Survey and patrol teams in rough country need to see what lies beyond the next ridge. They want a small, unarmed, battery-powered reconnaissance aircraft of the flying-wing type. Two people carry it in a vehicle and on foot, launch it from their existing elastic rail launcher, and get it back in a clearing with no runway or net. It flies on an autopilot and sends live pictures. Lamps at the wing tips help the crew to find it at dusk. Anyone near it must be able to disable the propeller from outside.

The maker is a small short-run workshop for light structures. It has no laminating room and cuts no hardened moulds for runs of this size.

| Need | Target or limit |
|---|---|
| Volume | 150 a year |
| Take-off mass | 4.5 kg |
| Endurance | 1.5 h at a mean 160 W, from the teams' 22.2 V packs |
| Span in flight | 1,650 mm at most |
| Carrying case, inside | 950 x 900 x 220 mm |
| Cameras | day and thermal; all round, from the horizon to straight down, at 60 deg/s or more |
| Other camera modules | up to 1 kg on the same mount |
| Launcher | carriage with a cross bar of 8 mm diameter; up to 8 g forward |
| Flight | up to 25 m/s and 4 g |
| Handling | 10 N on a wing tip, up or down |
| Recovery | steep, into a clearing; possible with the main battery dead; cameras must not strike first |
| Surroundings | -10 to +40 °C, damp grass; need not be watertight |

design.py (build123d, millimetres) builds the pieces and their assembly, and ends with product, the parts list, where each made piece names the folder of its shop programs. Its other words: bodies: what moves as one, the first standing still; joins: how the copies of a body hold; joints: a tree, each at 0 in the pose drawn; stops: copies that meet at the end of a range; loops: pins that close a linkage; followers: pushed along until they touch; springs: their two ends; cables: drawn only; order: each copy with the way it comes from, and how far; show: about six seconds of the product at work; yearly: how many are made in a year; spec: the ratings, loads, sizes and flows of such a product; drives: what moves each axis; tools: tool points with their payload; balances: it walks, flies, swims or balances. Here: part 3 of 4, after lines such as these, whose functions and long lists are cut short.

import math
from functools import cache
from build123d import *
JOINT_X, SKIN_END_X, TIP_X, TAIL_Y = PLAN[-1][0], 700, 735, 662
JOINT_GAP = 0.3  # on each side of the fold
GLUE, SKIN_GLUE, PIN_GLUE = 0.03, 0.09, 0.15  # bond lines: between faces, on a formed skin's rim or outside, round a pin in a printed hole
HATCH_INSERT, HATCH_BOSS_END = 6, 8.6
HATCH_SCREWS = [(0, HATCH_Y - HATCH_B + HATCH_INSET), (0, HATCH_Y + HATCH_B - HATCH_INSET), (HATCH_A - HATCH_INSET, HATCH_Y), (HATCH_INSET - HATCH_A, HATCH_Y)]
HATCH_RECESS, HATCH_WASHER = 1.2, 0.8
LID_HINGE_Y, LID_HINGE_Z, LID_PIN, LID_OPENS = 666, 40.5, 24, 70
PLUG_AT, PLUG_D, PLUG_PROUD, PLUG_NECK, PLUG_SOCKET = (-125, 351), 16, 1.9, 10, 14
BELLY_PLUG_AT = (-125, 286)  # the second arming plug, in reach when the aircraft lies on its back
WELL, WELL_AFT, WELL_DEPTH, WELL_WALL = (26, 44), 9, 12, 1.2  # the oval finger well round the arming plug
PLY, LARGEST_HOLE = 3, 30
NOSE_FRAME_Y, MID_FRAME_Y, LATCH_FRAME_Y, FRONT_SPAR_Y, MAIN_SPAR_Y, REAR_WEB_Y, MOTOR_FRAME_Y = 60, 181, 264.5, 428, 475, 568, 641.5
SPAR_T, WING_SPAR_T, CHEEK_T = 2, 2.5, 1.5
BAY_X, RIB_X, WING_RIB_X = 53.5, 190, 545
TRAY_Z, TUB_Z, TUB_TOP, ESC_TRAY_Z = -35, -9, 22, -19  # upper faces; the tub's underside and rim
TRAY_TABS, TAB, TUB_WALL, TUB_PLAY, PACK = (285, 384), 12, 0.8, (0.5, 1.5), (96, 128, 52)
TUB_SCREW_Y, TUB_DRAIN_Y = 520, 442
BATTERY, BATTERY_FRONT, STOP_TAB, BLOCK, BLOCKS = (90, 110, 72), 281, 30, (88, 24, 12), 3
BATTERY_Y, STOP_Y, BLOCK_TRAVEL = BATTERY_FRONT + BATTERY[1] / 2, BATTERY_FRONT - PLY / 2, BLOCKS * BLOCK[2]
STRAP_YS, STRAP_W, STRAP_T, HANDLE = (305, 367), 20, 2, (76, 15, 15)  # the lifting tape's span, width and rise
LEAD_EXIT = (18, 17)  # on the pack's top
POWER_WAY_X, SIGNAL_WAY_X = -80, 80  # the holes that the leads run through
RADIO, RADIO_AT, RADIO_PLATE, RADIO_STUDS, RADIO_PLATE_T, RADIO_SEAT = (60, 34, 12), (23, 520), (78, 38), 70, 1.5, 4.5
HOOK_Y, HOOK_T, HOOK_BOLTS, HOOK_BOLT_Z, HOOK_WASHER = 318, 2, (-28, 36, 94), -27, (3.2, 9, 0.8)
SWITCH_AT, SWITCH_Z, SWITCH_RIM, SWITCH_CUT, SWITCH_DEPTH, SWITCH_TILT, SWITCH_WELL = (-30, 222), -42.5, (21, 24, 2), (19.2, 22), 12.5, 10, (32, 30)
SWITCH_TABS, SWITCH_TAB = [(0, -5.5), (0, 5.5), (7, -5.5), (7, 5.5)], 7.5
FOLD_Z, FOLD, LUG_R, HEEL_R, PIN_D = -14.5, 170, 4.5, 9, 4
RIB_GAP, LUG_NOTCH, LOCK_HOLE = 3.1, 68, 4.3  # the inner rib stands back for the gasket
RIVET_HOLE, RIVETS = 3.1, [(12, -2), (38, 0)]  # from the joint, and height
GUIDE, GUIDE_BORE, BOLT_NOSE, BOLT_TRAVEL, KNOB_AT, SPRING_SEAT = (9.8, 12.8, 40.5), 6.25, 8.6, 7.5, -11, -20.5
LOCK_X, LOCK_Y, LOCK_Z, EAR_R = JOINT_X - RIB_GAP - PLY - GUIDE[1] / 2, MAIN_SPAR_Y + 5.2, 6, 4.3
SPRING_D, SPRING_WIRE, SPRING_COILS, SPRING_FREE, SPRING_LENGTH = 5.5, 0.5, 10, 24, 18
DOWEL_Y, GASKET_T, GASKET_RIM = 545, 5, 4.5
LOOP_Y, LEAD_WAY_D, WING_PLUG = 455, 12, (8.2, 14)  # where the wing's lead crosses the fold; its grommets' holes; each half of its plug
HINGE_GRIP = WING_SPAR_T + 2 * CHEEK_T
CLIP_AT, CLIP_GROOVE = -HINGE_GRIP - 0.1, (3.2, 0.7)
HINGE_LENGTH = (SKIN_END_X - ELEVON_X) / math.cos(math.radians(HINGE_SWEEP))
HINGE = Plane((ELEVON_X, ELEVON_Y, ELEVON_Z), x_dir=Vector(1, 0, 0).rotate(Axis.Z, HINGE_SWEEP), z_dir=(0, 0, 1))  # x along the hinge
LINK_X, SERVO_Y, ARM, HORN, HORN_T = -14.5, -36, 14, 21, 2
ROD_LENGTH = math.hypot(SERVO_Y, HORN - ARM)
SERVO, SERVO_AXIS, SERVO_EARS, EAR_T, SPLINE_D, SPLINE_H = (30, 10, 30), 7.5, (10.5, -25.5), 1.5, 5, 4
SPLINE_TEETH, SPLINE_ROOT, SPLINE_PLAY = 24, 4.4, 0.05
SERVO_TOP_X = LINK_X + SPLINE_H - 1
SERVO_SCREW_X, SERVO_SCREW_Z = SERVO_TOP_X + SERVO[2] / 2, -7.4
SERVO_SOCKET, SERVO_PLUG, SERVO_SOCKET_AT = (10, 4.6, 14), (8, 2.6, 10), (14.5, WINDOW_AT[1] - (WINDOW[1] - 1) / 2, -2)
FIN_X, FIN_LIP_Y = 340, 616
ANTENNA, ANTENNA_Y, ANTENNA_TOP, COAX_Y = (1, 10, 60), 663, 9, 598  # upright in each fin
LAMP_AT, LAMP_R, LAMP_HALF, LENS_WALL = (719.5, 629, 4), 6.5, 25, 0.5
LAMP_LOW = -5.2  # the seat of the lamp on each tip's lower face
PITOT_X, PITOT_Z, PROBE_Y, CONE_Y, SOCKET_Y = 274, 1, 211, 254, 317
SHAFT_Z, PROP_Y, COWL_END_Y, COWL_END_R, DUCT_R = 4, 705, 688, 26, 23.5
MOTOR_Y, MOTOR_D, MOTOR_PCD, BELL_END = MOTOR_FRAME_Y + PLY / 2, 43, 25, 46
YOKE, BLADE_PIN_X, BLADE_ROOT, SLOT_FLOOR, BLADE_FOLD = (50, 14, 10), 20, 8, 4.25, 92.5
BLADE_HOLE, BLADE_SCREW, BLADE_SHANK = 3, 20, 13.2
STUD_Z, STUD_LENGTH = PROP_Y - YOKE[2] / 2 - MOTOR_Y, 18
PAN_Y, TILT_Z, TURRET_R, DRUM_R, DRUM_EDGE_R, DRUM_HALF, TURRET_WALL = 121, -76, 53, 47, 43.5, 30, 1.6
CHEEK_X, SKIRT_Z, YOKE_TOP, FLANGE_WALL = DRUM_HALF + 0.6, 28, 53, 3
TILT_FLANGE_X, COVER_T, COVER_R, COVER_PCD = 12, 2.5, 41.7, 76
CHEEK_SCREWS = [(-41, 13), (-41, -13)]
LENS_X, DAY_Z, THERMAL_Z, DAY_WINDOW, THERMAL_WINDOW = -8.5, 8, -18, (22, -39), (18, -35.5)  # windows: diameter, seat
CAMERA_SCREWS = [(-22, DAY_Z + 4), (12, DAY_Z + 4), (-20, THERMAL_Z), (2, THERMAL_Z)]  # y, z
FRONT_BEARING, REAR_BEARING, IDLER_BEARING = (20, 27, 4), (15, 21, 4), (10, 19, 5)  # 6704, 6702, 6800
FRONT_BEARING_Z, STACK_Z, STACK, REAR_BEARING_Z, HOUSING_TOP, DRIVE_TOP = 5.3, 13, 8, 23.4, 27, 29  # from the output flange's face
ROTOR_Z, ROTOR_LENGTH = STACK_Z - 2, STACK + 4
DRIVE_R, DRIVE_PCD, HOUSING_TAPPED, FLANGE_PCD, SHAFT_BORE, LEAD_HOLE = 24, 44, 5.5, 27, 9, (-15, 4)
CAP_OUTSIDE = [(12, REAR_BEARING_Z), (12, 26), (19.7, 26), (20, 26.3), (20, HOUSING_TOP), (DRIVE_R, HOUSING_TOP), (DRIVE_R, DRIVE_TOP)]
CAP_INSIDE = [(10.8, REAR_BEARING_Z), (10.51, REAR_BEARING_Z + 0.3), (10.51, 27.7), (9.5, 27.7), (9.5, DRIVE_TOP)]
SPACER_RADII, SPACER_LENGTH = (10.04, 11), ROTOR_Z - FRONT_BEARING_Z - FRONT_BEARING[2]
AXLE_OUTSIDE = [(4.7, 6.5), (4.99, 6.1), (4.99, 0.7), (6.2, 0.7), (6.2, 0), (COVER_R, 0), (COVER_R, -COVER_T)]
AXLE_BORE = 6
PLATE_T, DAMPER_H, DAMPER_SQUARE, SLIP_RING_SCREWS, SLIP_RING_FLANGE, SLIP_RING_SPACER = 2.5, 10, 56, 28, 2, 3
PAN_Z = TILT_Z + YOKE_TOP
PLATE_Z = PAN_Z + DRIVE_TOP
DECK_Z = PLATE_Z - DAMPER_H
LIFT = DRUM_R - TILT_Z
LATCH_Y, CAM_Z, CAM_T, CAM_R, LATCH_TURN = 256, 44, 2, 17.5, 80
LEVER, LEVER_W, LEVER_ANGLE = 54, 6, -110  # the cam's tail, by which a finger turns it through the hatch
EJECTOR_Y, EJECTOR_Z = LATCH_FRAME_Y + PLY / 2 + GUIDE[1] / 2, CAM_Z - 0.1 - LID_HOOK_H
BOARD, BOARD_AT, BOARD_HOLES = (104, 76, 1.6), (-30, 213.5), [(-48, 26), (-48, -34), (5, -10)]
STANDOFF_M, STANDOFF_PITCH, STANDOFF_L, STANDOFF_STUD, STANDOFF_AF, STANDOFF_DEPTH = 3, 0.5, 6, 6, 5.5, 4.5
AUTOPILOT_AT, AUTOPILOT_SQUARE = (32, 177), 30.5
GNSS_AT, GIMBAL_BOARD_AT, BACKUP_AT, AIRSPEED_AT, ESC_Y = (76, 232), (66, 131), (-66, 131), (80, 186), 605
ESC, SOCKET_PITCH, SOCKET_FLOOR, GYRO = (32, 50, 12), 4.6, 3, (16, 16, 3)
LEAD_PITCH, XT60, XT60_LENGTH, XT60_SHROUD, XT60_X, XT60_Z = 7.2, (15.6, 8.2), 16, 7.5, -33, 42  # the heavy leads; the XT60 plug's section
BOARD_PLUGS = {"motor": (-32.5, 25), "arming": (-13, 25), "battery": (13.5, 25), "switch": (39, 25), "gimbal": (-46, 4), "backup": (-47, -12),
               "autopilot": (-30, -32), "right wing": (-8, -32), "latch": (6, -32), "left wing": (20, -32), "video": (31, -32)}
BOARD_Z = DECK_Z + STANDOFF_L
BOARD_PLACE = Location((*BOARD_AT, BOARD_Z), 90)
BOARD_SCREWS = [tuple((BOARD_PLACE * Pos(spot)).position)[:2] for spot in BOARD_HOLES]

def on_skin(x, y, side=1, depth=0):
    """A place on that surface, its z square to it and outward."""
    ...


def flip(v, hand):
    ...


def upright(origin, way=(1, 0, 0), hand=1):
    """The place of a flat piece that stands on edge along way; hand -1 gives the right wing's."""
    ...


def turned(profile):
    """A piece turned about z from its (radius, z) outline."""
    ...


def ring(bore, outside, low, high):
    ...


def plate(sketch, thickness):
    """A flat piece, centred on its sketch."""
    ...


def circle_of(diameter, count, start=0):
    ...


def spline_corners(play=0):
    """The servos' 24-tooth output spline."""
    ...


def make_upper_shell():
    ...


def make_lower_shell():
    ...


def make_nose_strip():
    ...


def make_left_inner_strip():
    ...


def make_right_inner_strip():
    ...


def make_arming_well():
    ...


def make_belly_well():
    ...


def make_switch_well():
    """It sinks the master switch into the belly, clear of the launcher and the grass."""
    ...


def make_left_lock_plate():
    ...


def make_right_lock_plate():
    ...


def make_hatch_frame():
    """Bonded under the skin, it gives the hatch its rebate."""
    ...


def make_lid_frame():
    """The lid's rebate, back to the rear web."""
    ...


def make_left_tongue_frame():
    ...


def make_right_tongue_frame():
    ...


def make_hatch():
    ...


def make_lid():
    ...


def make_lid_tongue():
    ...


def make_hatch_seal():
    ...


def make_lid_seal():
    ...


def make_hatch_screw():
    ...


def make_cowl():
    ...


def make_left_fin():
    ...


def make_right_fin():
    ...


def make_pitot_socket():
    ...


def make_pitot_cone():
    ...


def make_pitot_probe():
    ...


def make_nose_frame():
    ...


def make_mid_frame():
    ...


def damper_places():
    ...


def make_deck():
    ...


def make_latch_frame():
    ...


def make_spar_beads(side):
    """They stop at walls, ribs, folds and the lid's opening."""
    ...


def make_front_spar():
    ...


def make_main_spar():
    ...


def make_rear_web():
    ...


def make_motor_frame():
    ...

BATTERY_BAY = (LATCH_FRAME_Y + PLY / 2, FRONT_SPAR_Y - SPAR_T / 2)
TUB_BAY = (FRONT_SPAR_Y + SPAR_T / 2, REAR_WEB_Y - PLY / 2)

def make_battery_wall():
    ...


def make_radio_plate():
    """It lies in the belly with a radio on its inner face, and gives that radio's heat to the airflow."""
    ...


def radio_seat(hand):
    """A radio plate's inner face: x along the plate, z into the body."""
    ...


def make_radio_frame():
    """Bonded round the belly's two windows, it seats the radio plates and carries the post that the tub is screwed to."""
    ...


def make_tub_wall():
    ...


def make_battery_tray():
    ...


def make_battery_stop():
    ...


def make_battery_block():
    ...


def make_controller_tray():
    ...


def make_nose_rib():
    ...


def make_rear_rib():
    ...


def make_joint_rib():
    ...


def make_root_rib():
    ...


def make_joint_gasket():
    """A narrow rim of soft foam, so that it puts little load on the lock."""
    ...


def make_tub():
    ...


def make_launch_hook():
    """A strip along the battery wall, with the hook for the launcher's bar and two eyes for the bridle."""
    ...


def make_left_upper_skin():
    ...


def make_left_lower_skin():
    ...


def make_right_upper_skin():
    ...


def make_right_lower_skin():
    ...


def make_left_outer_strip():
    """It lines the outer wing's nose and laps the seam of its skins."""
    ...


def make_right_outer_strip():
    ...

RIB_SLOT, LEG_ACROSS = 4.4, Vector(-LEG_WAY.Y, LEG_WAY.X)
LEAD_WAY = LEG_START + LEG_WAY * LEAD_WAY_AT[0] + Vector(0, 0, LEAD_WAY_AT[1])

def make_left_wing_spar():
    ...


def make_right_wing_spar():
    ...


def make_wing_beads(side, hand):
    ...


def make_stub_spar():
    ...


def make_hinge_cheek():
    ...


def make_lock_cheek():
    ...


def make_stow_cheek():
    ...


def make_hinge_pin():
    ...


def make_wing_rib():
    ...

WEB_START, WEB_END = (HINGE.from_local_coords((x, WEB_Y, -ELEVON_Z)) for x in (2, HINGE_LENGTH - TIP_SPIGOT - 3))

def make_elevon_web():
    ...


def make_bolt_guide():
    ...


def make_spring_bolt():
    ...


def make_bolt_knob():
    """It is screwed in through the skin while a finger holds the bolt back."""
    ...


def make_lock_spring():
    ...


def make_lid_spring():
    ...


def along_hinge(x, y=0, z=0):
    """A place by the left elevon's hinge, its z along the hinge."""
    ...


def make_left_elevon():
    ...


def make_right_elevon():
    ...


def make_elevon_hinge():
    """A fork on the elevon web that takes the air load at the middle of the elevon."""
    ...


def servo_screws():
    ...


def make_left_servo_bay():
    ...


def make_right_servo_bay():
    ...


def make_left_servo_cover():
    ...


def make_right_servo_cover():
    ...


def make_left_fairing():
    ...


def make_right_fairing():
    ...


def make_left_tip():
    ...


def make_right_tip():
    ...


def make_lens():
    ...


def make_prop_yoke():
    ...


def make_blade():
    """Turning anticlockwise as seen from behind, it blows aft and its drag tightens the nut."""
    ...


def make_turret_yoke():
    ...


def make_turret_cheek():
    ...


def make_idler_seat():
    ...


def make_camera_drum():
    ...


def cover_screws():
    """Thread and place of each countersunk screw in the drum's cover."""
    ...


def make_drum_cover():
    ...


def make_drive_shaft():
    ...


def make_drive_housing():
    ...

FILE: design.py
def make_drive_cap():
    with BuildPart() as cap:
        add(turned([*CAP_OUTSIDE, *CAP_INSIDE[::-1]]))
        with Locations((0, 0, DRIVE_TOP)):
            with PolarLocations(DRIVE_PCD / 2, 4, 45):
                Hole(1.1, 10)
            with Locations((LEAD_HOLE[0], 0)):
                Hole(LEAD_HOLE[1] / 2, 10)
            with PolarLocations(SLIP_RING_SCREWS / 2, 2, 90):
                Hole(1, 10)
    return cap.part


def make_rotor_spacer():
    return ring(2 * SPACER_RADII[0], 2 * SPACER_RADII[1], 0, SPACER_LENGTH)


def make_camera_plate():
    with BuildSketch() as outline:
        RectangleRounded(DAMPER_SQUARE + 12, DAMPER_SQUARE + 12, 6)
        with PolarLocations(DAMPER_SQUARE / 2 + 20, 4):
            Circle(21, mode=Mode.SUBTRACT)
        Circle(SLIP_RING_SCREWS / 2 + 4.5, mode=Mode.SUBTRACT)  # the turret goes in and out with its slip ring
        with GridLocations(DAMPER_SQUARE, DAMPER_SQUARE, 2, 2):
            Circle(1.7, mode=Mode.SUBTRACT)
        with PolarLocations(DRIVE_PCD / 2, 4, 45):
            Circle(1.2, mode=Mode.SUBTRACT)
    return plate(outline, PLATE_T)


# ================================================================ parachute latch and power board
def make_latch_cam():
    with BuildSketch() as outline:
        Circle(CAM_R)
        Polygon((0, -6), (11, CAM_R + 1), (-11, CAM_R + 1), align=None, mode=Mode.INTERSECT)
        fillet(outline.vertices().sort_by(Axis.Y)[-2:], 2)
        Circle(6.2)
        with PolarLocations((LEVER - LEVER_W / 2) / 2, 1, LEVER_ANGLE):
            SlotOverall(LEVER + LEVER_W / 2, LEVER_W)
        Polygon(*spline_corners(SPLINE_PLAY), align=None, mode=Mode.SUBTRACT)
    return plate(outline, CAM_T)


LATCH_TOP = CAM_Z + CAM_T - SPLINE_H
LATCH_SCREWS = [(x, LATCH_Y + EAR_T / 2, LATCH_TOP - SERVO[2] / 2) for x in SERVO_EARS]


def make_latch_bracket():
    back = LATCH_FRAME_Y - PLY / 2
    with BuildPart() as bracket:
        with BuildSketch(Plane.XZ.offset(-back)):
            with Locations((-SERVO_AXIS, LATCH_SCREWS[0][2])):
                RectangleRounded(SERVO[0] + 14, 21, 3)
        extrude(amount=back - LATCH_Y - EAR_T / 2)
        with Locations((-SERVO_AXIS, LATCH_Y, LATCH_SCREWS[0][2])):
            Box(SERVO[0] + 0.4, SERVO[1], 30, mode=Mode.SUBTRACT)
        with Locations(*[Location(at, (90, 0, 0)) for at in LATCH_SCREWS]):
            Hole(1.5, 5)
    return bracket.part


def make_power_board():
    with BuildPart() as board:
        with BuildSketch():
            RectangleRounded(*BOARD[:2], 3)
            with Locations(*BOARD_HOLES):
                Circle(1.6, mode=Mode.SUBTRACT)
            with Locations(*[BOARD_PLUGS[name] for name in ("battery", "arming", "motor")]):  # three upright XT60 connectors
                with GridLocations(LEAD_PITCH, 1, 2, 1):
                    Circle(2.25, mode=Mode.SUBTRACT)
        extrude(amount=BOARD[2])
    return board.part


# ================================================================ bought parts, to their sizes
def make_screw(d, length, kind="cap"):
    """ISO 4762 (cap), ISO 7380 (button) or ISO 10642 (flush)."""
    r = d / 2
    head, top = {"cap": ([(0.5 + 0.75 * d - 0.1 * (d == 2), 0), (0.5 + 0.75 * d - 0.1 * (d == 2), d)], d),
                 "button": ([(0.95 * d, 0), (0.95 * d, 0.1 * d), (0.75 * d, 0.38 * d), (0.42 * d, 0.55 * d)], 0.55 * d),
                 "flush": ([(1.12 * d, 0)], 0)}[kind]
    with BuildPart() as screw:
        add(turned([(0, -length), (0.8 * r, -length), (r, 0.2 * r - length), (r, -0.62 * d if kind == "flush" else 0), *head, (0, top)]))
        with BuildSketch(Plane.XY.offset(top)):
            RegularPolygon(0.33 * d, 6, major_radius=False)
        extrude(amount=-0.4 * d, mode=Mode.SUBTRACT)
    return screw.part


def make_blade_screw():
    """The blade turns on its plain shank."""
    with BuildPart() as screw:
        add(make_screw(BLADE_HOLE, BLADE_SCREW))
        add(ring(BLADE_HOLE - 0.03, 4, -BLADE_SHANK, 0), mode=Mode.SUBTRACT)
    return screw.part


def make_nut(d, flats, hexagon, high):
    """ISO 4032, or with a collar over the hexagon ISO 10511."""
    with BuildPart() as nut:
        with BuildSketch():
            RegularPolygon(flats / 2, 6, major_radius=False)
        extrude(amount=hexagon)
        Cylinder(0.46 * flats, high, align=(Align.CENTER, Align.CENTER, Align.MIN))
        Hole(d / 2, high)
    return nut.part


def make_dowel(d, length):
    return turned([(0, 0), (0.4 * d, 0), (d / 2, 0.1 * d), (d / 2, length - 0.1 * d), (0.4 * d, length), (0, length)])


def make_rivet():
    return turned([(0, 1.8), (1.6, 1.3), (2.6, 0), (1.5, 0), (1.5, -HINGE_GRIP), (2.6, -HINGE_GRIP), (1.6, -HINGE_GRIP - 1.3), (0, -HINGE_GRIP - 1.8)])


def make_e_clip():
    with BuildPart() as clip:
        with BuildSketch():
            Circle(3.5)
            Circle(CLIP_GROOVE[0] / 2, mode=Mode.SUBTRACT)
            Polygon((0, -1.35), (4, -2), (4, 2), (0, 1.35), align=None, mode=Mode.SUBTRACT)
        extrude(amount=0.6)
    return clip.part


def make_bearing_ring(bearing, outer):
    bore, outside, width = bearing
    race = bore + 0.32 * (outside - bore)
    with BuildPart() as half:
        add(ring(race + 0.1, outside, 0, width) if outer else ring(bore, race, 0, width))
        chamfer(half.edges().filter_by(GeomType.CIRCLE).group_by(SortBy.RADIUS)[-1 if outer else 0], 0.2)
    return half.part


def make_motor_base():
    with BuildPart() as base:
        add(turned([(4, 0), (17, 0), (19, 6), (7, 6), (7, 38), (4, 38)]))
        with PolarLocations(MOTOR_PCD / 2, 4, 45):
            Cylinder(1.5, 12, mode=Mode.SUBTRACT)
    return base.part


def wound(bore, outside, low, high):
    """Twelve coils."""
    with BuildPart() as coils:
        add(ring(bore, outside, low, high))
        with PolarLocations(outside / 2, 12):
            Box((outside - bore) / 2, 1, 200, mode=Mode.SUBTRACT)
    return coils.part


def make_motor_windings():
    return wound(14, 35, 8, 39)


def make_motor_bell():
    r = MOTOR_D / 2
    with BuildPart() as bell:
        add(turned([(0, 1), (3.95, 1), (3.95, 41), (18, 41), (18, 7), (r, 7), (r, BELL_END - 3), (r - 3, BELL_END), (7, BELL_END), (7, STUD_Z), (3, STUD_Z), (3, STUD_Z + STUD_LENGTH), (0, STUD_Z + STUD_LENGTH)]))
        with Locations((0, 0, BELL_END)):
            with PolarLocations(12.5, 6):
                Hole(4, 6)
    return bell.part


def make_gimbal_stack():
    return ring(25.5, 40, 0, STACK)


def make_gimbal_windings():
    return Compound([wound(28, 37, -3.6, 0), wound(28, 37, STACK, STACK + 3.6)])


def make_gimbal_rotor():
    return turned([(8.5, ROTOR_LENGTH), (8.5, 0.3), (8.8, 0), (12.35, 0), (12.35, ROTOR_LENGTH)])


def make_encoder_ring():
    return ring(REAR_BEARING[0] + 0.04, 20, 0.2, 1.8)


def make_standoff():
    up, down = (Align.CENTER, Align.CENTER, Align.MIN), (Align.CENTER, Align.CENTER, Align.MAX)
    with BuildPart() as standoff:
        Cylinder(0.59 * STANDOFF_AF, STANDOFF_L, align=up)
        chamfer(standoff.edges().filter_by(GeomType.CIRCLE), 0.08 * STANDOFF_AF)  # turned ends, which cut the hexagon's corners
        with BuildSketch():
            RegularPolygon(STANDOFF_AF / 2, 6, major_radius=False, rotation=30)
        extrude(amount=STANDOFF_L, mode=Mode.INTERSECT)
        with Locations((0, 0, STANDOFF_L)):
            Cylinder(STANDOFF_M / 2, STANDOFF_DEPTH, align=down, mode=Mode.SUBTRACT)  # female thread, at its major diameter
        Cylinder(STANDOFF_M / 2 - 0.65 * STANDOFF_PITCH, 1.5 * STANDOFF_PITCH, align=down)  # undercut
        with Locations((0, 0, -1.5 * STANDOFF_PITCH)):
            Cylinder(STANDOFF_M / 2, STANDOFF_STUD - 1.5 * STANDOFF_PITCH, align=down)  # stud
        chamfer(standoff.edges().group_by(Axis.Z)[0], 0.6 * STANDOFF_PITCH)
    return standoff.part


def make_grommet(bore, hole, wall, lip):
    """It sits in a wall between z = 0 and z = -wall."""
    rim = hole / 2 + 1.6 * lip
    return turned([(bore / 2, lip), (rim, lip), (rim, 0), (hole / 2, 0), (hole / 2, -wall), (rim, -wall), (rim, -wall - lip), (bore / 2, -wall - lip)])


def make_insert(d, length):
    return ring(d, d + 1, -length, 0)


def make_servo_case():
    with BuildPart() as case:
        with Locations((-SERVO_AXIS, 0, 0)):
            Box(*SERVO, align=(Align.CENTER, Align.CENTER, Align.MAX))
        fillet(case.edges().filter_by(Axis.Z), 1)
        with BuildSketch(Plane.XZ):
            with Locations((-SERVO_AXIS, -SERVO[2] / 2)):
                RectangleRounded(SERVO[0] + 12, 10, 2)
            with Locations(*[(x, -SERVO[2] / 2) for x in SERVO_EARS]):
                Circle(1.1, mode=Mode.SUBTRACT)
        extrude(amount=EAR_T / 2, both=True)
        Hole(SPLINE_D / 2 + 0.03, 6)
    return case.part


def make_servo_output():
    shoulder, top = SPLINE_H - HORN_T, SPLINE_H - 0.15
    with BuildPart() as output:
        add(turned([(0, -6), (SPLINE_D / 2, -6), (SPLINE_D / 2, shoulder), (0, shoulder)]))
        with BuildSketch(Plane.XY.offset(shoulder)):
            Polygon(*spline_corners(-0.02), align=None)
        extrude(amount=top - shoulder)
        with Locations((0, 0, SPLINE_H)):
            Hole(1, 6)
    return output.part


def make_servo_arm():
    with BuildSketch() as outline:
        Circle(4)
        Polygon((0, -3), (ARM, -2.2), (ARM, 2.2), (0, 3), align=None)
        Polygon(*spline_corners(SPLINE_PLAY), align=None, mode=Mode.SUBTRACT)
        with Locations((ARM, 0)):
            Circle(2.3)
            Circle(0.8, mode=Mode.SUBTRACT)
    return plate(outline, HORN_T)


def make_clevis():
    with BuildPart() as clevis:
        with BuildSketch(Plane.YZ):
            with Locations((0, 6)):
                SlotOverall(16, 4, rotation=90)
                with Locations((0, 6)):
                    Rectangle(4, 4)
            Circle(0.745, mode=Mode.SUBTRACT)
        extrude(amount=2.4, both=True)
        Box(HORN_T + 0.3, 10, 12, mode=Mode.SUBTRACT)
        with Locations((0, 0, 14)):
            Hole(1, 8)
    return clevis.part


def make_damper():
    return turned([(0, -8), (1.5, -8), (1.5, 0), (4, 0), (4, 1), (3.4, DAMPER_H / 2), (4, DAMPER_H - 1), (4, DAMPER_H), (1.5, DAMPER_H), (1.5, DAMPER_H - 4.5), (0, DAMPER_H - 4.5)])


def make_slip_ring():
    with BuildPart() as capsule:
        with BuildSketch():
            SlotOverall(SLIP_RING_SCREWS + 7, 14, rotation=90)
            with GridLocations(1, SLIP_RING_SCREWS, 1, 2):
                Circle(1.1, mode=Mode.SUBTRACT)
        extrude(amount=SLIP_RING_FLANGE)
        Cylinder(6.25, 20, align=(Align.CENTER, Align.CENTER, Align.MIN))
        Cylinder(3.03, 32, mode=Mode.SUBTRACT)
    return capsule.part


def make_slip_ring_rotor():
    return turned([(0, -8), (SHAFT_BORE / 2 - 0.02, -8), (SHAFT_BORE / 2 - 0.02, -0.2), (3, -0.2), (3, 16), (0, 16)])


def socket_spots(length, count):
    """A row of sockets at each end of an electronic unit."""
    return [(end * (length / 2 - 3.5), (k - (count - 1) / 2) * SOCKET_PITCH) for end in (-1, 1) for k in range(count)]


def make_module(size, count, holes=0):
    """An electronic unit: its board, its shielded body and its keyed sockets."""
    length, width, high = size
    with BuildPart() as module:
        with BuildSketch():
            RectangleRounded(length, width, 2)
            if holes:
                with GridLocations(holes, holes, 2, 2):
                    Circle(1.6, mode=Mode.SUBTRACT)
        extrude(amount=1.6)
        with BuildSketch():
            RectangleRounded(length - 14, width - (15 if holes else 3), 1.5)
        extrude(amount=high)
        with BuildSketch():
            with Locations(*socket_spots(length, count)):
                Rectangle(5.4, SOCKET_PITCH - 0.4)
        extrude(amount=SOCKET_FLOOR + 3)
        with BuildSketch(Plane.XY.offset(SOCKET_FLOOR)):
            with Locations(*socket_spots(length, count)):
                Trapezoid(4.4, 3, 80)
        extrude(amount=3, mode=Mode.SUBTRACT)
    return module.part


def xt60_section(shrink=0):
    """The two chamfers are the key against a reversed plug."""
    with BuildSketch() as section:
        Rectangle(XT60[0] - 2 * shrink, XT60[1] - 2 * shrink)
        chamfer(section.vertices().group_by(Axis.X)[0], 2.2 - 0.6 * shrink)
    return section.sketch


def make_xt60_male():
    """The aircraft's half, from its mouth back: its pins stand inside the shroud."""
    with BuildPart() as half:
        extrude(xt60_section(), amount=-XT60_LENGTH)
        extrude(xt60_section(0.9), amount=-XT60_SHROUD, mode=Mode.SUBTRACT)
        with BuildSketch(Plane.XY.offset(-XT60_SHROUD)):
            with GridLocations(LEAD_PITCH, 1, 2, 1):
                Circle(1.75)
        extrude(amount=XT60_SHROUD - 1)
    return half.part


def make_xt60_female():
    """The live half, on the pack: its contacts are sunk in the nose."""
    with BuildPart() as half:
        extrude(xt60_section(), amount=XT60_LENGTH / 2)
        extrude(xt60_section(0.95), amount=0.1 - XT60_SHROUD)
        with BuildSketch():
            with GridLocations(LEAD_PITCH, 1, 2, 1):
                Circle(1.76)
        extrude(amount=-XT60_SHROUD, mode=Mode.SUBTRACT)
    return half.part


def make_wing_plug(socket):
    """Either half of a round four-pole plug, from the face on which they meet."""
    d, length = WING_PLUG
    with BuildPart() as half:
        with BuildSketch():
            Circle(d / 2)
        extrude(amount=length if socket else -length)
        with BuildSketch():
            Circle(2.8 if socket else 2.75)
            with Locations((3, 0)):  # key
                Rectangle(2 if socket else 2.1, 6, mode=Mode.SUBTRACT)
        extrude(amount=7, mode=Mode.SUBTRACT if socket else Mode.ADD)
    return half.part


def make_servo_socket():
    with BuildPart() as socket:
        Box(*SERVO_SOCKET, align=(Align.CENTER, Align.CENTER, Align.MAX))
        Box(SERVO_PLUG[0] + 0.1, SERVO_PLUG[1] + 0.1, 2 * SERVO_PLUG[2] - 6, mode=Mode.SUBTRACT)
    return socket.part


def make_switch_housing():
    """Its rim lies on the panel at z = 0."""
    (length, width), rim = SWITCH_CUT, SWITCH_RIM[2]
    with BuildPart() as housing:
        with BuildSketch():
            RectangleRounded(*SWITCH_RIM[:2], 1)
        extrude(amount=rim)
        Box(length - 0.3, width - 0.3, SWITCH_DEPTH, align=(Align.CENTER, Align.CENTER, Align.MAX))
        with BuildSketch(Plane.XZ):  # snap wedges
            end = length / 2 - 0.2
            Polygon((end, -1.2), (end + 0.75, -2.4), (end, -8), align=None)
            mirror(about=Plane.YZ)
        extrude(amount=5, both=True)
        with Locations((0, 0, -4.6)):
            Box(length - 2.3, width - 1.7, 10, align=(Align.CENTER, Align.CENTER, Align.MIN), mode=Mode.SUBTRACT)
        with Locations(Location((0, 0, rim / 2), (90, 0, 0))):
            Cylinder(0.65, width - 0.8, mode=Mode.SUBTRACT)
        with Locations(*[(x, y, -SWITCH_DEPTH) for x, y in SWITCH_TABS]):
            Box(0.8, 4.8, SWITCH_TAB, align=(Align.CENTER, Align.CENTER, Align.MAX))
    return housing.part

def make_switch_rocker():
    r, width = SWITCH_CUT[0] / 2 - 1.3, SWITCH_CUT[1]
    top = 1.3 + r * math.tan(math.radians(SWITCH_TILT))
    with BuildPart() as rocker:
        with BuildSketch(Plane.XZ):
            with Locations(Location((0, SWITCH_RIM[2] / 2), SWITCH_TILT)):
                Circle(r)
                Polygon((0, 1.3), (-r, top), (-r, -2), (r, -2), (r, top), align=None, mode=Mode.INTERSECT)
        extrude(amount=width / 2 - 1, both=True)
        with Locations(Location((0, 0, SWITCH_RIM[2] / 2), (90, 0, 0))):
            Cylinder(0.6, width - 0.9)
    return rocker.part


def make_camera(z, high, front, back, lens):
    side = COVER_T - DRUM_HALF
    screws = [at for at in CAMERA_SCREWS if abs(at[1] - z) < high / 2]
    with BuildPart() as camera:
        with Locations((LENS_X, (front + 8 + back) / 2, z)):
            Box(31, back - front - 8, high)
        fillet(camera.edges().filter_by(Axis.Y), 2)
        with BuildSketch(Plane.XZ.offset(-front)):
            with Locations((LENS_X, z)):
                Circle(lens / 2)
        extrude(amount=-8)
        with BuildSketch(Plane.YZ.offset(side)):
            with Locations(*screws):
                Circle(2.8)
        extrude(amount=4)
        with Locations(*[Location((side, *at), (0, -90, 0)) for at in screws]):
            Hole(1, 5.5)
    return camera.part


def make_window(d):
    return turned([(0, 0), (d / 2, 0), (d / 2, 1.5), (0, 1.5)])


def make_pack(size, radius):
    with BuildPart() as pack:
        Box(*size, align=(Align.CENTER, Align.CENTER, Align.MIN))
        fillet(pack.edges(), radius)
    return pack.part


def make_battery():
    """A tape round the pack ends in a loop to lift it by."""
    span, width, rise = HANDLE
    with BuildPart() as battery:
        add(make_pack(BATTERY, 3))
        with BuildSketch(Plane.XZ):
            with Locations((0, BATTERY[2])):
                RectangleRounded(span, 2 * rise, rise - 1)
                RectangleRounded(span - 2, 2 * rise - 2, rise - 2, mode=Mode.SUBTRACT)
        extrude(amount=width / 2, both=True)
        with Locations((*LEAD_EXIT, BATTERY[2])):
            Box(XT60[0], 6, XT60[1], align=(Align.CENTER, Align.MAX, Align.MIN))
    return battery.part


def make_parachute():
    with BuildPart() as canopy:
        Box(*PACK, align=(Align.CENTER, Align.CENTER, Align.MIN))
        fillet(canopy.edges().filter_by(Axis.Y).group_by(Axis.Z)[-1], 26)
        fillet(canopy.edges().filter_by(Axis.Y).group_by(Axis.Z)[0], 10)
        fillet(canopy.edges().group_by(Axis.Y)[0] + canopy.edges().group_by(Axis.Y)[-1], 9)
        with Locations((0, TUB_SCREW_Y - sum(TUB_BAY) / 2, 0)):  # it gives way over the tub's screw
            Cylinder(6, 6, mode=Mode.SUBTRACT)
    return canopy.part


def make_strap():
    high = BATTERY[2] + PLY
    with BuildSketch() as outline:
        RectangleRounded(BATTERY[0] + 2 * STRAP_T, high + 2 * STRAP_T, STRAP_T)
        Rectangle(BATTERY[0], high, mode=Mode.SUBTRACT)
    return plate(outline, STRAP_W)


def make_arming_socket():
    r = PLUG_D / 2
    with BuildPart() as socket:
        add(turned([(0, 0), (r, 0), (r, -WELL_WALL), (r + 3, -WELL_WALL), (r + 3, -3), (r, -3), (r, -PLUG_SOCKET), (0, -PLUG_SOCKET)]))
        with GridLocations(LEAD_PITCH, 1, 2, 1):
            Hole(2.02, 11)
    return socket.part


def make_arming_plug():
    """A fingertip goes under its head."""
    r, top = PLUG_D / 2, WELL_DEPTH + PLUG_PROUD
    with BuildPart() as plug:
        add(turned([(0, 0), (r, 0), (r, 1.5), (PLUG_NECK / 2, 2.5), (PLUG_NECK / 2, top - 3), (r, top - 3), (r, top - 0.6), (r - 1, top), (0, top)]))
        with BuildSketch():
            with GridLocations(LEAD_PITCH, 1, 2, 1):
                Circle(2)
        extrude(amount=-10)
    return plug.part


def make_led():
    with BuildPart() as led:
        add(turned([(0, 0), (1.9, 0), (1.9, 1), (1.5, 1), (1.5, 3.7), (1, 4.8), (0, 5.2)]))
        with Locations((1.25, 0, -2), (-1.25, 0, -2)):
            Box(0.5, 0.5, 4)
    return led.part


def make_block(size):
    with BuildPart() as block:
        Box(*size, align=(Align.CENTER, Align.CENTER, Align.MIN))
    return block.part


# ================================================================ places
HANDS = (1, -1)  # left, right
LEFT, RIGHT, AFT, AHEAD, UP, DOWN = (1, 0, 0), (-1, 0, 0), (0, 1, 0), (0, -1, 0), (0, 0, 1), (0, 0, -1)


def facing(origin, way, across=None):
    """The place of a piece whose z points along way."""
    return Plane(origin, x_dir=across, z_dir=way).location


def pair(*places):
    """Places in the left wing, then their images in the right."""
    return [facing(flip(p.origin, hand), flip(p.z_dir, hand), flip(p.x_dir, hand)) for hand in HANDS for p in map(Plane, places)]


def ribs_at(x):
    return [upright((x, 0), AFT, hand) for hand in HANDS]


def spread(place, spots, z=0):
    return [place * Pos(*spot, z) for spot in spots]


SPAR_YS, OVER = (FRONT_SPAR_Y, MAIN_SPAR_Y), Rot(180, 0, 0)
CHEEK_OFFSETS = [side * (WING_SPAR_T + CHEEK_T) / 2 for side in (-1, 1)]
HOOK_X = BAY_X + PLY / 2 + HOOK_T / 2
HINGE_PINS = pair(*[facing((JOINT_X, y - HINGE_GRIP / 2, FOLD_Z), AHEAD, DOWN) for y in SPAR_YS])
LOCKS = pair(facing((LOCK_X, LOCK_Y, LOCK_Z), AHEAD, UP))
EJECTOR = Pos(0, EJECTOR_Y, EJECTOR_Z - BOLT_NOSE + BOLT_TRAVEL)
BOLTS = [*LOCKS, EJECTOR * Pos(0, 0, -BOLT_TRAVEL)]
SPRING_FLOOR = Pos(0, 0, SPRING_SEAT - SPRING_LENGTH)
WING_SERVOS = pair(HINGE.location * facing((SERVO_TOP_X, SERVO_Y, 0), RIGHT, AFT))
SERVOS = [*WING_SERVOS, Pos(0, LATCH_Y, LATCH_TOP)]
ARM_EYE, HORN_EYE = HINGE.from_local_coords((LINK_X, SERVO_Y, ARM)), HINGE.from_local_coords((LINK_X, 0, HORN))
CLEVISES = pair(facing(ARM_EYE, HORN_EYE - ARM_EYE, HINGE.x_dir), facing(HORN_EYE, ARM_EYE - HORN_EYE, HINGE.x_dir))
MOTOR, PROPELLER = facing((0, MOTOR_Y, SHAFT_Z), AFT, LEFT), facing((0, PROP_Y, SHAFT_Z), AFT, LEFT)
TURRET = Pos(0, PAN_Y, TILT_Z)
DRIVES = [Pos(0, PAN_Y, PAN_Z), TURRET * facing((TILT_FLANGE_X, 0, 0), LEFT, DOWN)]
COVER, IDLER = TURRET * facing((-DRUM_HALF, 0, 0), RIGHT, AFT), TURRET * facing((-DRUM_HALF - 1, 0, 0), RIGHT, AFT)
SLIP_RING = Pos(0, PAN_Y, PLATE_Z + SLIP_RING_SPACER)
SOCKET, BELLY_SOCKET = on_skin(*PLUG_AT, depth=WELL_DEPTH), on_skin(*BELLY_PLUG_AT, -1, WELL_DEPTH)
SWITCH = facing((*SWITCH_AT, SWITCH_Z), DOWN, LEFT)
BATTERY_PLUG = facing((XT60_X, LATCH_FRAME_Y + 5.5, XT60_Z), AFT, LEFT)
RADIOS = [radio_seat(hand).location for hand in HANDS]
RADIO_SCREWS = [radio * Pos(side * RADIO_STUDS / 2, 0) * OVER for radio in RADIOS for side in (1, -1)]
HOOK_SCREWS = pair(*[facing((BAY_X - PLY / 2, HOOK_Y + y, HOOK_BOLT_Z), RIGHT) for y in HOOK_BOLTS])
TUB_SCREW = Pos(0, TUB_SCREW_Y, TUB_Z + TUB_WALL)
WING_PLUGS = pair(facing((JOINT_X + WING_PLUG[1], LOOP_Y, 0), LEFT))
SERVO_SOCKETS = pair(HINGE.location * facing(SERVO_SOCKET_AT, AFT, LEFT))
LAMPS = pair(Pos(LAMP_AT), facing((*LAMP_AT[:2], LAMP_LOW), DOWN, LEFT))
GYRO_AT = (LENS_X, 0, DAY_Z + 13)
BLADE_SCREWS = [PROPELLER * Rot(0, 0, turn) * facing((BLADE_PIN_X, YOKE[1] / 2, 0), (0, 1, 0)) for turn in (0, 180)]
UNITS = {  # place, size, sockets in a row
    "autopilot": (Pos(*AUTOPILOT_AT, PLATE_Z), (44, 38, 11), 5),
    "navigation": (Pos(*GNSS_AT, DECK_Z), (44, 30, 12), 1),
    "gimbal": (Pos(*GIMBAL_BOARD_AT, DECK_Z) * Rot(0, 0, 90), (46, 36, 10), 3),
    "radio": (RADIOS[0], RADIO, 1),
    "video": (RADIOS[1], RADIO, 2),
    "airspeed": (Pos(*AIRSPEED_AT, DECK_Z), (30, 20, 8), 2),
}

if __name__ == "__main__":
    cap_m2x4, cap_m2x8, cap_m3x8, flush_m3x6 = make_screw(2, 4), make_screw(2, 8), make_screw(3, 8), make_screw(3, 6, "flush")
    lock_nut, nut_m3, insert_m2, guide = make_nut(3, 5.5, 2.4, 4), make_nut(3, 5.5, 2.4, 2.4), make_insert(2, 3), make_bolt_guide()

    def each(places, piece):
        return [place * piece for place in places]

    def module(name, holes=0):
        place, size, count = UNITS[name]
        return place * make_module(size, count, holes)

    def in_drives(z, piece):
        return [drive * Pos(0, 0, z) * piece for drive in DRIVES]

    assembly = Compound(children=[
        Pos() * make_lower_shell(),  # Lower shell-1
        Pos() * make_upper_shell(),  # Upper shell-1
        Pos() * make_hatch(),  # Hatch-1
        Pos() * make_hatch_seal(),  # Hatch seal-1
        *each([on_skin(*at, depth=HATCH_RECESS) for at in HATCH_SCREWS], ring(4.3, 9, 0, HATCH_WASHER)),  # Hatch washer
        *each([on_skin(*at, depth=HATCH_RECESS - HATCH_WASHER) for at in HATCH_SCREWS], make_hatch_screw()),  # Hatch screw
        Pos() * make_hatch_frame(),  # Hatch frame-1
        *each([on_skin(*at, depth=HATCH_BOSS_END) * OVER for at in HATCH_SCREWS], make_insert(4, HATCH_INSERT)),  # Insert M4
        Pos() * make_lid_frame(),  # Lid frame-1
        Pos() * make_left_tongue_frame(),  # Left tongue frame-1
        Pos() * make_right_tongue_frame(),  # Right tongue frame-1
        Pos() * make_nose_strip(),  # Nose strip-1
        Pos() * make_left_inner_strip(),  # Left inner strip-1
        Pos() * make_right_inner_strip(),  # Right inner strip-1
        Pos() * make_left_lock_plate(),  # Left lock plate-1
        Pos() * make_right_lock_plate(),  # Right lock plate-1
        Pos() * make_arming_well(),  # Arming well-1
        Pos() * make_belly_well(),  # Belly well-1
        Pos() * make_switch_well(),  # Switch well-1
        Pos() * make_lid(),  # Lid-1
        Pos() * make_lid_tongue(),  # Lid tongue-1
        Pos() * make_lid_seal(),  # Lid seal-1
        facing((-LID_PIN / 2, LID_HINGE_Y, LID_HINGE_Z), LEFT) * make_dowel(3, LID_PIN),  # Lid pin-1
        Pos() * make_cowl(),  # Cowl-1
        Pos() * make_left_fin(),  # Left fin-1
        Pos() * make_right_fin(),  # Right fin-1
        Pos() * make_pitot_socket(),  # Pitot socket-1
        facing((PITOT_X, SOCKET_Y, PITOT_Z), AHEAD, UP) * make_pitot_cone(),  # Pitot cone-1
        facing((PITOT_X, CONE_Y, PITOT_Z), AHEAD) * make_pitot_probe(),  # Pitot probe-1
        upright((0, NOSE_FRAME_Y)) * make_nose_frame(),  # Nose frame-1
        upright((0, MID_FRAME_Y)) * make_mid_frame(),  # Mid frame-1
        upright((0, LATCH_FRAME_Y)) * make_latch_frame(),  # Latch frame-1
        upright((0, FRONT_SPAR_Y)) * make_front_spar(),  # Front spar-1
        upright((0, MAIN_SPAR_Y)) * make_main_spar(),  # Main spar-1
        Pos() * make_spar_beads(-1),  # Lower spar bead-1
        Pos() * make_spar_beads(1),  # Upper spar bead-1
        *each([facing((x, y + SPAR_T / 2, 0), AFT) for y in SPAR_YS for x in (SIGNAL_WAY_X, POWER_WAY_X)], make_grommet(24, LARGEST_HOLE, SPAR_T, 2.2)),  # Lead grommet
        upright((0, REAR_WEB_Y)) * make_rear_web(),  # Rear web-1
        upright((0, MOTOR_FRAME_Y)) * make_motor_frame(),  # Motor frame-1
        Pos(0, 0, DECK_Z - PLY / 2) * make_deck(),  # Deck-1
        Pos(0, 0, TRAY_Z - PLY / 2) * make_battery_tray(),  # Battery tray-1
        upright((0, STOP_Y, TRAY_Z)) * make_battery_stop(),  # Battery stop-1
        *each([upright((0, BATTERY_BAY[1] - (k + 0.5) * BLOCK[2], TRAY_Z + BLOCK[1] / 2)) for k in range(BLOCKS)], make_battery_block()),  # Battery block
        Pos(0, 0, ESC_TRAY_Z - PLY / 2) * make_controller_tray(),  # Controller tray-1
        *each(ribs_at(BAY_X), make_battery_wall()),  # Battery wall
        *each(ribs_at(BAY_X), make_tub_wall()),  # Tub wall
        *each(ribs_at(RIB_X), make_nose_rib()),  # Nose rib
        *each(ribs_at(RIB_X), make_rear_rib()),  # Rear rib
        *each(ribs_at(JOINT_X - RIB_GAP - PLY / 2), make_joint_rib()),  # Joint rib
        *each(ribs_at(JOINT_X - RIB_GAP + GASKET_T / 2), make_joint_gasket()),  # Joint gasket
        Pos() * make_tub(),  # Parachute tub-1
        *each([upright((HOOK_X, HOOK_Y), AFT, hand) for hand in HANDS], make_launch_hook()),  # Launch hook
        *each([*HOOK_SCREWS, TUB_SCREW], ring(*HOOK_WASHER[:2], 0, HOOK_WASHER[2])),  # Large washer
        *each([screw * Pos(0, 0, HOOK_WASHER[2]) for screw in HOOK_SCREWS], make_screw(3, 12, "button")),  # Hook screw
        TUB_SCREW * Pos(0, 0, HOOK_WASHER[2]) * make_screw(3, 6, "button"),  # Tub screw-1
        *each(pair(*[facing((HOOK_X + HOOK_T / 2, HOOK_Y + y, HOOK_BOLT_Z), LEFT) for y in HOOK_BOLTS]), lock_nut),  # Lock nut

        Pos() * make_left_lower_skin(),  # Left lower skin-1
        Pos() * make_right_lower_skin(),  # Right lower skin-1
        Pos() * make_left_upper_skin(),  # Left upper skin-1
        Pos() * make_right_upper_skin(),  # Right upper skin-1
        Pos() * make_left_outer_strip(),  # Left outer strip-1
        Pos() * make_right_outer_strip(),  # Right outer strip-1
        Pos() * make_wing_beads(-1, 1),  # Left lower bead-1
        Pos() * make_wing_beads(-1, -1),  # Right lower bead-1
        Pos() * make_wing_beads(1, 1),  # Left upper bead-1
        Pos() * make_wing_beads(1, -1),  # Right upper bead-1
        Pos() * make_left_wing_spar(),  # Left wing spar-1
        Pos() * make_right_wing_spar(),  # Right wing spar-1
        *each(pair(facing(LEAD_WAY + LEG_ACROSS * (WING_SPAR_T / 2), LEG_ACROSS)), make_grommet(8, LEAD_WAY_D, WING_SPAR_T, 1)),  # Spar grommet
        *each([upright((0, FRONT_SPAR_Y), hand=hand) for hand in HANDS], make_stub_spar()),  # Stub spar
        *each([upright((JOINT_X, FRONT_SPAR_Y + y), hand=hand) for hand in HANDS for y in CHEEK_OFFSETS], make_hinge_cheek()),  # Hinge cheek
        *each([upright((JOINT_X, MAIN_SPAR_Y + CHEEK_OFFSETS[0]), hand=hand) for hand in HANDS], make_lock_cheek()),  # Lock cheek
        *each([upright((JOINT_X, MAIN_SPAR_Y + CHEEK_OFFSETS[1]), hand=hand) for hand in HANDS], make_stow_cheek()),  # Stow cheek
        *each(pair(*[facing((JOINT_X + x, y - HINGE_GRIP / 2, z), AHEAD) for y in SPAR_YS for x, z in RIVETS]), make_rivet()),  # Rivet
        *each(HINGE_PINS, make_hinge_pin()),  # Hinge pin
        *each([pin * Pos(0, 0, CLIP_AT - CLIP_GROOVE[1] + 0.05) * Rot(0, 0, 180) for pin in HINGE_PINS], make_e_clip()),  # E-clip
        *each(ribs_at(JOINT_X + JOINT_GAP + PLY / 2), make_root_rib()),  # Root rib
        *each(pair(*[facing((x, LOOP_Y, 0), LEFT) for x in (JOINT_X - RIB_GAP, JOINT_X + JOINT_GAP + PLY)]), make_grommet(8, LEAD_WAY_D, PLY, 1)),  # Fold grommet
        *each(WING_PLUGS, make_wing_plug(False)),  # Wing plug
        *each(WING_PLUGS, make_wing_plug(True)),  # Wing socket
        *each(pair(facing((JOINT_X - 6.5, DOWEL_Y, 0), LEFT)), make_dowel(4, 14)),  # Wing dowel
        *each(ribs_at(WING_RIB_X), make_wing_rib()),  # Wing rib
        *each([upright(WEB_START, WEB_END - WEB_START, hand) for hand in HANDS], make_elevon_web()),  # Elevon web
        *each(pair(along_hinge(HINGE_LENGTH / 2)), make_elevon_hinge()),  # Elevon hinge
        *each(SERVO_SOCKETS, make_servo_socket()),  # Servo socket
        *each([socket * Pos(0, 0, 3 - SERVO_PLUG[2]) for socket in SERVO_SOCKETS], make_block(SERVO_PLUG)),  # Servo plug
        Pos() * make_left_servo_bay(),  # Left servo bay-1
        Pos() * make_right_servo_bay(),  # Right servo bay-1
        Pos() * make_left_servo_cover(),  # Left servo cover-1
        Pos() * make_right_servo_cover(),  # Right servo cover-1
        Pos() * make_left_fairing(),  # Left fairing-1
        Pos() * make_right_fairing(),  # Right fairing-1
        Pos() * make_left_elevon(),  # Left elevon-1
        Pos() * make_right_elevon(),  # Right elevon-1
        Pos() * make_left_tip(),  # Left tip-1
        Pos() * make_right_tip(),  # Right tip-1
        *each([lamp * Pos(0, 0, SKIN_GLUE) for lamp in LAMPS], make_lens()),  # Lens
        *each(LAMPS, make_led()),  # Lamp
        *each(pair(along_hinge(LINK_X - 7.5), along_hinge(HINGE_LENGTH - 8)), make_dowel(2, 16)),  # Elevon pin
        *each(SERVOS, make_servo_case()),  # Servo case
        *each(SERVOS, make_servo_output()),  # Servo output
        *each(pair(HINGE.location * facing((LINK_X, SERVO_Y, 0), RIGHT, UP)), make_servo_arm()),  # Servo arm
        *each([servo * Pos(0, 0, SPLINE_H) for servo in SERVOS], ring(2.7, 6, 0, 0.5)),  # Horn washer
        *each([servo * Pos(0, 0, SPLINE_H + 0.5) for servo in SERVOS], cap_m2x4),  # Screw M2x4
        *each(CLEVISES, make_clevis()),  # Clevis
        *each([clevis * facing((-2.5, 0, 0), LEFT) for clevis in CLEVISES], make_dowel(1.5, 5)),  # Clevis pin
        *each([clevis * Pos(0, 0, ROD_LENGTH / 2 + 10) for clevis in CLEVISES[::2]], turned([(0, -20), (1, -20), (1, 0), (0, 0)])),  # Push rod
        *each([clevis * Pos(0, 0, 14) * Rot(0, 0, 30) for clevis in CLEVISES], make_nut(2, 4, 1.6, 1.6)),  # Jam nut
        *each(pair(*[HINGE.location * Pos(*at, EAR_T / 2) * OVER for at in servo_screws()]), insert_m2),  # Insert M2
        *each(pair(*[HINGE.location * Pos(*at, SERVO_SCREW_Z) * OVER for at in servo_screws()]), make_screw(2, 12, "flush")),  # Servo screw

        *each([*LOCKS, EJECTOR], guide),  # Bolt guide
        *each([bolt * Rot(0, 0, turn) for bolt, turn in zip(BOLTS, (0, 180, 0))], make_spring_bolt()),  # Spring bolt
        *each([bolt * facing((0, 0, KNOB_AT), LEFT) for bolt in BOLTS], make_bolt_knob()),  # Bolt knob
        *each([lock * SPRING_FLOOR for lock in LOCKS], make_lock_spring()),  # Lock spring
        EJECTOR * SPRING_FLOOR * make_lid_spring(),  # Lid spring-1
        Pos() * make_latch_bracket(),  # Latch bracket-1
        Pos(0, LATCH_Y, CAM_Z + CAM_T / 2) * make_latch_cam(),  # Latch cam-1
        *each([facing(at, AHEAD) for at in LATCH_SCREWS], insert_m2),  # Insert M2
        *each([facing(at, AHEAD) * Pos(0, 0, EAR_T) for at in LATCH_SCREWS], cap_m2x4),  # Screw M2x4
        Pos(0, sum(TUB_BAY) / 2, TUB_Z + TUB_WALL) * make_parachute(),  # Parachute-1

        MOTOR * make_motor_base(),  # Motor base-1
        MOTOR * make_motor_windings(),  # Motor windings-1
        MOTOR * make_motor_bell(),  # Motor bell-1
        *each([MOTOR * Pos(*at, -PLY) * OVER for at in circle_of(MOTOR_PCD, 4, 45)], cap_m3x8),  # Screw M3x8
        PROPELLER * make_prop_yoke(),  # Propeller yoke-1
        *each([PROPELLER * Rot(0, 0, turn) for turn in (0, 180)], make_blade()),  # Blade
        *each(BLADE_SCREWS, make_blade_screw()),  # Blade screw
        *each([screw * Pos(0, 0, -YOKE[1]) * OVER for screw in BLADE_SCREWS], lock_nut),  # Blade nut
        PROPELLER * Pos(0, 0, YOKE[2] / 2) * make_nut(6, 10, 5.2, 7),  # Propeller nut-1

        *in_drives(0, make_drive_housing()),  # Drive housing
        *in_drives(0, make_drive_cap()),  # Drive cap
        *in_drives(DRIVE_TOP, Pos(LEAD_HOLE[0], 0) * make_grommet(2.4, LEAD_HOLE[1], DRIVE_TOP - CAP_OUTSIDE[1][1], 0.5)),  # Cap grommet
        *in_drives(0, make_drive_shaft()),  # Drive shaft
        *in_drives(FRONT_BEARING_Z, make_bearing_ring(FRONT_BEARING, True)),  # Front bearing outer
        *in_drives(FRONT_BEARING_Z, make_bearing_ring(FRONT_BEARING, False)),  # Front bearing inner
        *in_drives(REAR_BEARING_Z, make_bearing_ring(REAR_BEARING, True)),  # Rear bearing outer
        *in_drives(REAR_BEARING_Z, make_bearing_ring(REAR_BEARING, False)),  # Rear bearing inner
        *in_drives(ROTOR_Z - SPACER_LENGTH, make_rotor_spacer()),  # Rotor spacer
        *in_drives(STACK_Z, make_gimbal_stack()),  # Gimbal stator
        *in_drives(STACK_Z, make_gimbal_windings()),  # Gimbal windings
        *in_drives(ROTOR_Z, make_gimbal_rotor()),  # Gimbal rotor
        *in_drives(DRIVE_TOP, make_encoder_ring()),  # Encoder ring
        *in_drives(DRIVE_TOP, Pos(13.8, 0) * make_block((7, 8, 1.8))),  # Encoder reader
        *each([place for drive in DRIVES for place in spread(drive, circle_of(DRIVE_PCD, 4, 45), DRIVE_TOP + PLATE_T)], cap_m2x8),  # Drive screw
        *each([place * OVER for drive in DRIVES for place in spread(drive, circle_of(FLANGE_PCD, 4, 45), -FLANGE_WALL)], flush_m3x6),  # Flange screw
        TURRET * make_turret_yoke(),  # Turret yoke-1
        TURRET * make_turret_cheek(),  # Turret cheek-1
        *each(spread(TURRET, CHEEK_SCREWS, YOKE_TOP - FLANGE_WALL), make_insert(3, 4)),  # Insert M3
        *each(spread(TURRET, CHEEK_SCREWS, YOKE_TOP), cap_m3x8),  # Screw M3x8
        IDLER * make_idler_seat(),  # Idler seat-1
        IDLER * make_bearing_ring(IDLER_BEARING, True),  # Idler bearing outer-1
        IDLER * make_bearing_ring(IDLER_BEARING, False),  # Idler bearing inner-1
        TURRET * make_camera_drum(),  # Camera drum-1
        COVER * make_drum_cover(),  # Drum cover-1
        COVER * ring(4, AXLE_BORE - 0.04, -COVER_T - 0.5, AXLE_OUTSIDE[0][1] + 0.5),  # Axle bush-1
        *each(spread(COVER, circle_of(COVER_PCD, 3), -COVER_T), make_insert(2.5, 4)),  # Insert M2.5
        *each(spread(COVER, circle_of(COVER_PCD, 3)), make_screw(2.5, 6, "flush")),  # Cover screw
        *each(spread(COVER, [at for d, at in cover_screws() if d == 2]), make_screw(2, 6, "flush")),  # Camera screw
        TURRET * make_camera(DAY_Z, 26, DAY_WINDOW[1] + 2, 18, 18),  # Day camera-1
        TURRET * make_camera(THERMAL_Z, 21, THERMAL_WINDOW[1] + 2, 8, 11),  # Thermal camera-1
        TURRET * Pos(GYRO_AT) * make_block(GYRO),  # Camera gyro-1
        TURRET * facing((LENS_X, DAY_WINDOW[1], DAY_Z), AHEAD) * make_window(DAY_WINDOW[0]),  # Day window-1
        TURRET * facing((LENS_X, THERMAL_WINDOW[1], THERMAL_Z), AHEAD) * make_window(THERMAL_WINDOW[0]),  # Thermal window-1
        Pos(0, PAN_Y, PLATE_Z + PLATE_T / 2) * make_camera_plate(),  # Camera plate-1
        SLIP_RING * make_slip_ring(),  # Slip ring-1
        SLIP_RING * make_slip_ring_rotor(),  # Slip ring rotor-1
        *each(spread(SLIP_RING, circle_of(SLIP_RING_SCREWS, 2, 90)), ring(2.2, 4, -SLIP_RING_SPACER, 0)),  # Slip ring spacer
        *each(spread(SLIP_RING, circle_of(SLIP_RING_SCREWS, 2, 90), SLIP_RING_FLANGE), cap_m2x8),  # Drive screw
        *each(spread(Pos(), damper_places(), DECK_Z), make_damper()),  # Damper
        *each([place * OVER for place in spread(Pos(), damper_places(), DECK_Z - PLY)], lock_nut),  # Lock nut
        *each(spread(Pos(), damper_places()[:4], PLATE_Z + PLATE_T), make_screw(3, 6, "button")),  # Damper screw

        BOARD_PLACE * make_power_board(),  # Power board-1
        *each(spread(Pos(), BOARD_SCREWS, DECK_Z), make_standoff()),  # Board spacer
        *each(spread(Pos(), BOARD_SCREWS, BOARD_Z + BOARD[2]) + spread(Pos(), damper_places()[4:], PLATE_Z + 1.6), make_screw(3, 5, "button")),  # Board screw
        Pos() * make_radio_frame(),  # Radio frame-1
        *each([radio * Pos(0, 0, -RADIO_PLATE_T / 2) for radio in RADIOS], make_radio_plate()),  # Radio plate
        *each([*RADIO_SCREWS, Pos(0, TUB_SCREW_Y, TUB_Z)], make_insert(3, 4)),  # Insert M3
        *each([screw * Pos(0, 0, RADIO_PLATE_T) for screw in RADIO_SCREWS], make_screw(3, 6, "button")),  # Radio screw
        *each([place * OVER for place in spread(Pos(), BOARD_SCREWS, DECK_Z - PLY)], nut_m3),  # Nut M3
        module("autopilot", AUTOPILOT_SQUARE),  # Autopilot-1
        module("navigation"),  # Navigation receiver-1
        module("gimbal"),  # Gimbal controller-1
        Pos(*BACKUP_AT, DECK_Z) * make_pack((30, 54, 14), 2),  # Backup pack-1
        module("radio"),  # Command radio-1
        module("video"),  # Video transmitter-1
        *each(pair(Pos(FIN_X, ANTENNA_Y, ANTENNA_TOP - ANTENNA[2])), make_block(ANTENNA)),  # Antenna
        module("airspeed"),  # Airspeed sensor-1
        Pos(0, ESC_Y, ESC_TRAY_Z) * make_pack(ESC, 1.5),  # Speed controller-1
        Pos(0, BATTERY_Y, TRAY_Z) * make_battery(),  # Battery-1
        *each([upright((0, y, TRAY_Z + (BATTERY[2] - PLY) / 2)) for y in STRAP_YS], make_strap()),  # Battery strap
        BATTERY_PLUG * make_xt60_male(),  # Battery socket-1
        BATTERY_PLUG * make_xt60_female(),  # Battery plug-1
        SWITCH * make_switch_housing(),  # Master switch-1
        SWITCH * make_switch_rocker(),  # Switch rocker-1
        *each([SOCKET, BELLY_SOCKET], make_arming_socket()),  # Arming socket
        *each([SOCKET, BELLY_SOCKET], make_arming_plug()),  # Arming plug
    ])
    assembly.position = (0, 0, LIFT)


# ================================================================ the product
SIDES = (("left", 1, 1), ("right", 2, -1))  # name, number of its copies, hand
GREEN, GREY, NYLON_WHITE = "#86957c paint", "#d3d5d4 paint", "white plastic"


def at(*point):
    """A point of the aircraft over the floor."""
    return tuple(round(v, 3) for v in Vector(*point) + Vector(0, 0, LIFT))


def some(name, *numbers):
    return [f"{name}-{n}" for n in numbers]


def nth(name, n, count):
    """The n-th set of count copies."""
    return some(name, *range((n - 1) * count + 1, n * count + 1))


def made(material, finish, *names):
    return {name: {"folder": name.lower().replace(" ", "_"), "material": material, "finish": finish} for name in names}


def handed(*names):
    return [f"{side} {name}" for name in names for side in ("Left", "Right")]


def thread(male, d, pitch, start, end):
    return {"male": male, "d": d, "pitch": pitch, "from": start, "to": end}


def unit(name, material, finish, grams, *threads):
    return {"bought": name, "material": material, "finish": finish, "grams": grams, **({"threads": list(threads)} if threads else {})}


def camera_threads(screws):
    return [thread(False, 2, 0.4, (COVER_T - DRUM_HALF, y, z), (COVER_T - DRUM_HALF + 5.5, y, z)) for y, z in screws]


OUTRUNNER = "brushless outrunner motor 3525, 460 rpm/V, 22.2 V 700 W"
WING_SERVO = "thin wing servo 30 x 30 x 10, metal gears, 6 V, 0.55 N m"
TORQUE_MOTOR = "frameless torque motor 40 x 8, bore 17, 0.1 N m"
ENCODER = "magnetic encoder ring and reader 20, bore 15, absolute, 14 bits"
CAPSULE = "capsule slip ring 12.5, 18 ways, 2 A"
ARMING = "arming plug with pull loop and panel socket, 4 mm contacts, 60 A"
ROCKER = "rectangular rocker switch 21 x 24, cut-out 19.2 x 22, 2-pole, 10 A, sealed"
ROUND_PLUG = "round plug and socket 8, four poles, keyed, 5 A"
SERVO_PAIR = "servo plug and socket, three poles, keyed, 3 A"
ADHESIVE = "elastic polyurethane adhesive, on primed faces"

PIECES = {
    **made("ABS", GREEN, "Upper shell", *handed("upper skin")),
    **made("ABS", GREY, "Lower shell", *handed("lower skin")),
    **made("ABS", "light grey plastic", "Parachute tub"),
    **made("PC", "#b98a2e plastic", "Lens"),
    **made("PA12", GREEN, "Hatch", "Lid", "Lid tongue", "Cowl", "Pitot socket", "Arming well", *handed("fin", "elevon", "tip", "lock plate")),
    **made("PA12", "#8a8765 paint", *handed("fairing")),
    **made("PA12", GREY, "Turret yoke", "Turret cheek", "Camera drum", "Switch well", "Belly well", "Radio frame", *handed("servo cover")),
    **made("PA12", NYLON_WHITE, "Hatch frame", "Lid frame", "Bolt guide", "Latch bracket", "Nose strip", "Elevon hinge",
           *handed("servo bay", "tongue frame", "inner strip", "outer strip")),
    **made("plywood", "birch", "Nose frame", "Mid frame", "Latch frame", "Rear web", "Deck", "Battery tray", "Battery stop", "Controller tray", "Battery wall", "Tub wall",
           "Nose rib", "Rear rib", "Joint rib", "Root rib", "Wing rib", "Elevon web"),
    **made("phenolic laminate", "brown plastic", "Motor frame"),
    **made("foam", "black foam", "Joint gasket", "Battery block"),
    **made("aluminium 7075-T6", "anodised aluminium", "Front spar", "Main spar", "Hinge cheek", "Lock cheek", "Stow cheek", "Latch cam", "Launch hook"),

    **made("aluminium 7075-T6", "black anodised aluminium", "Propeller yoke"),
    **made("aluminium 6061-T6", "anodised aluminium", "Stub spar", *handed("wing spar"), "Radio plate"),
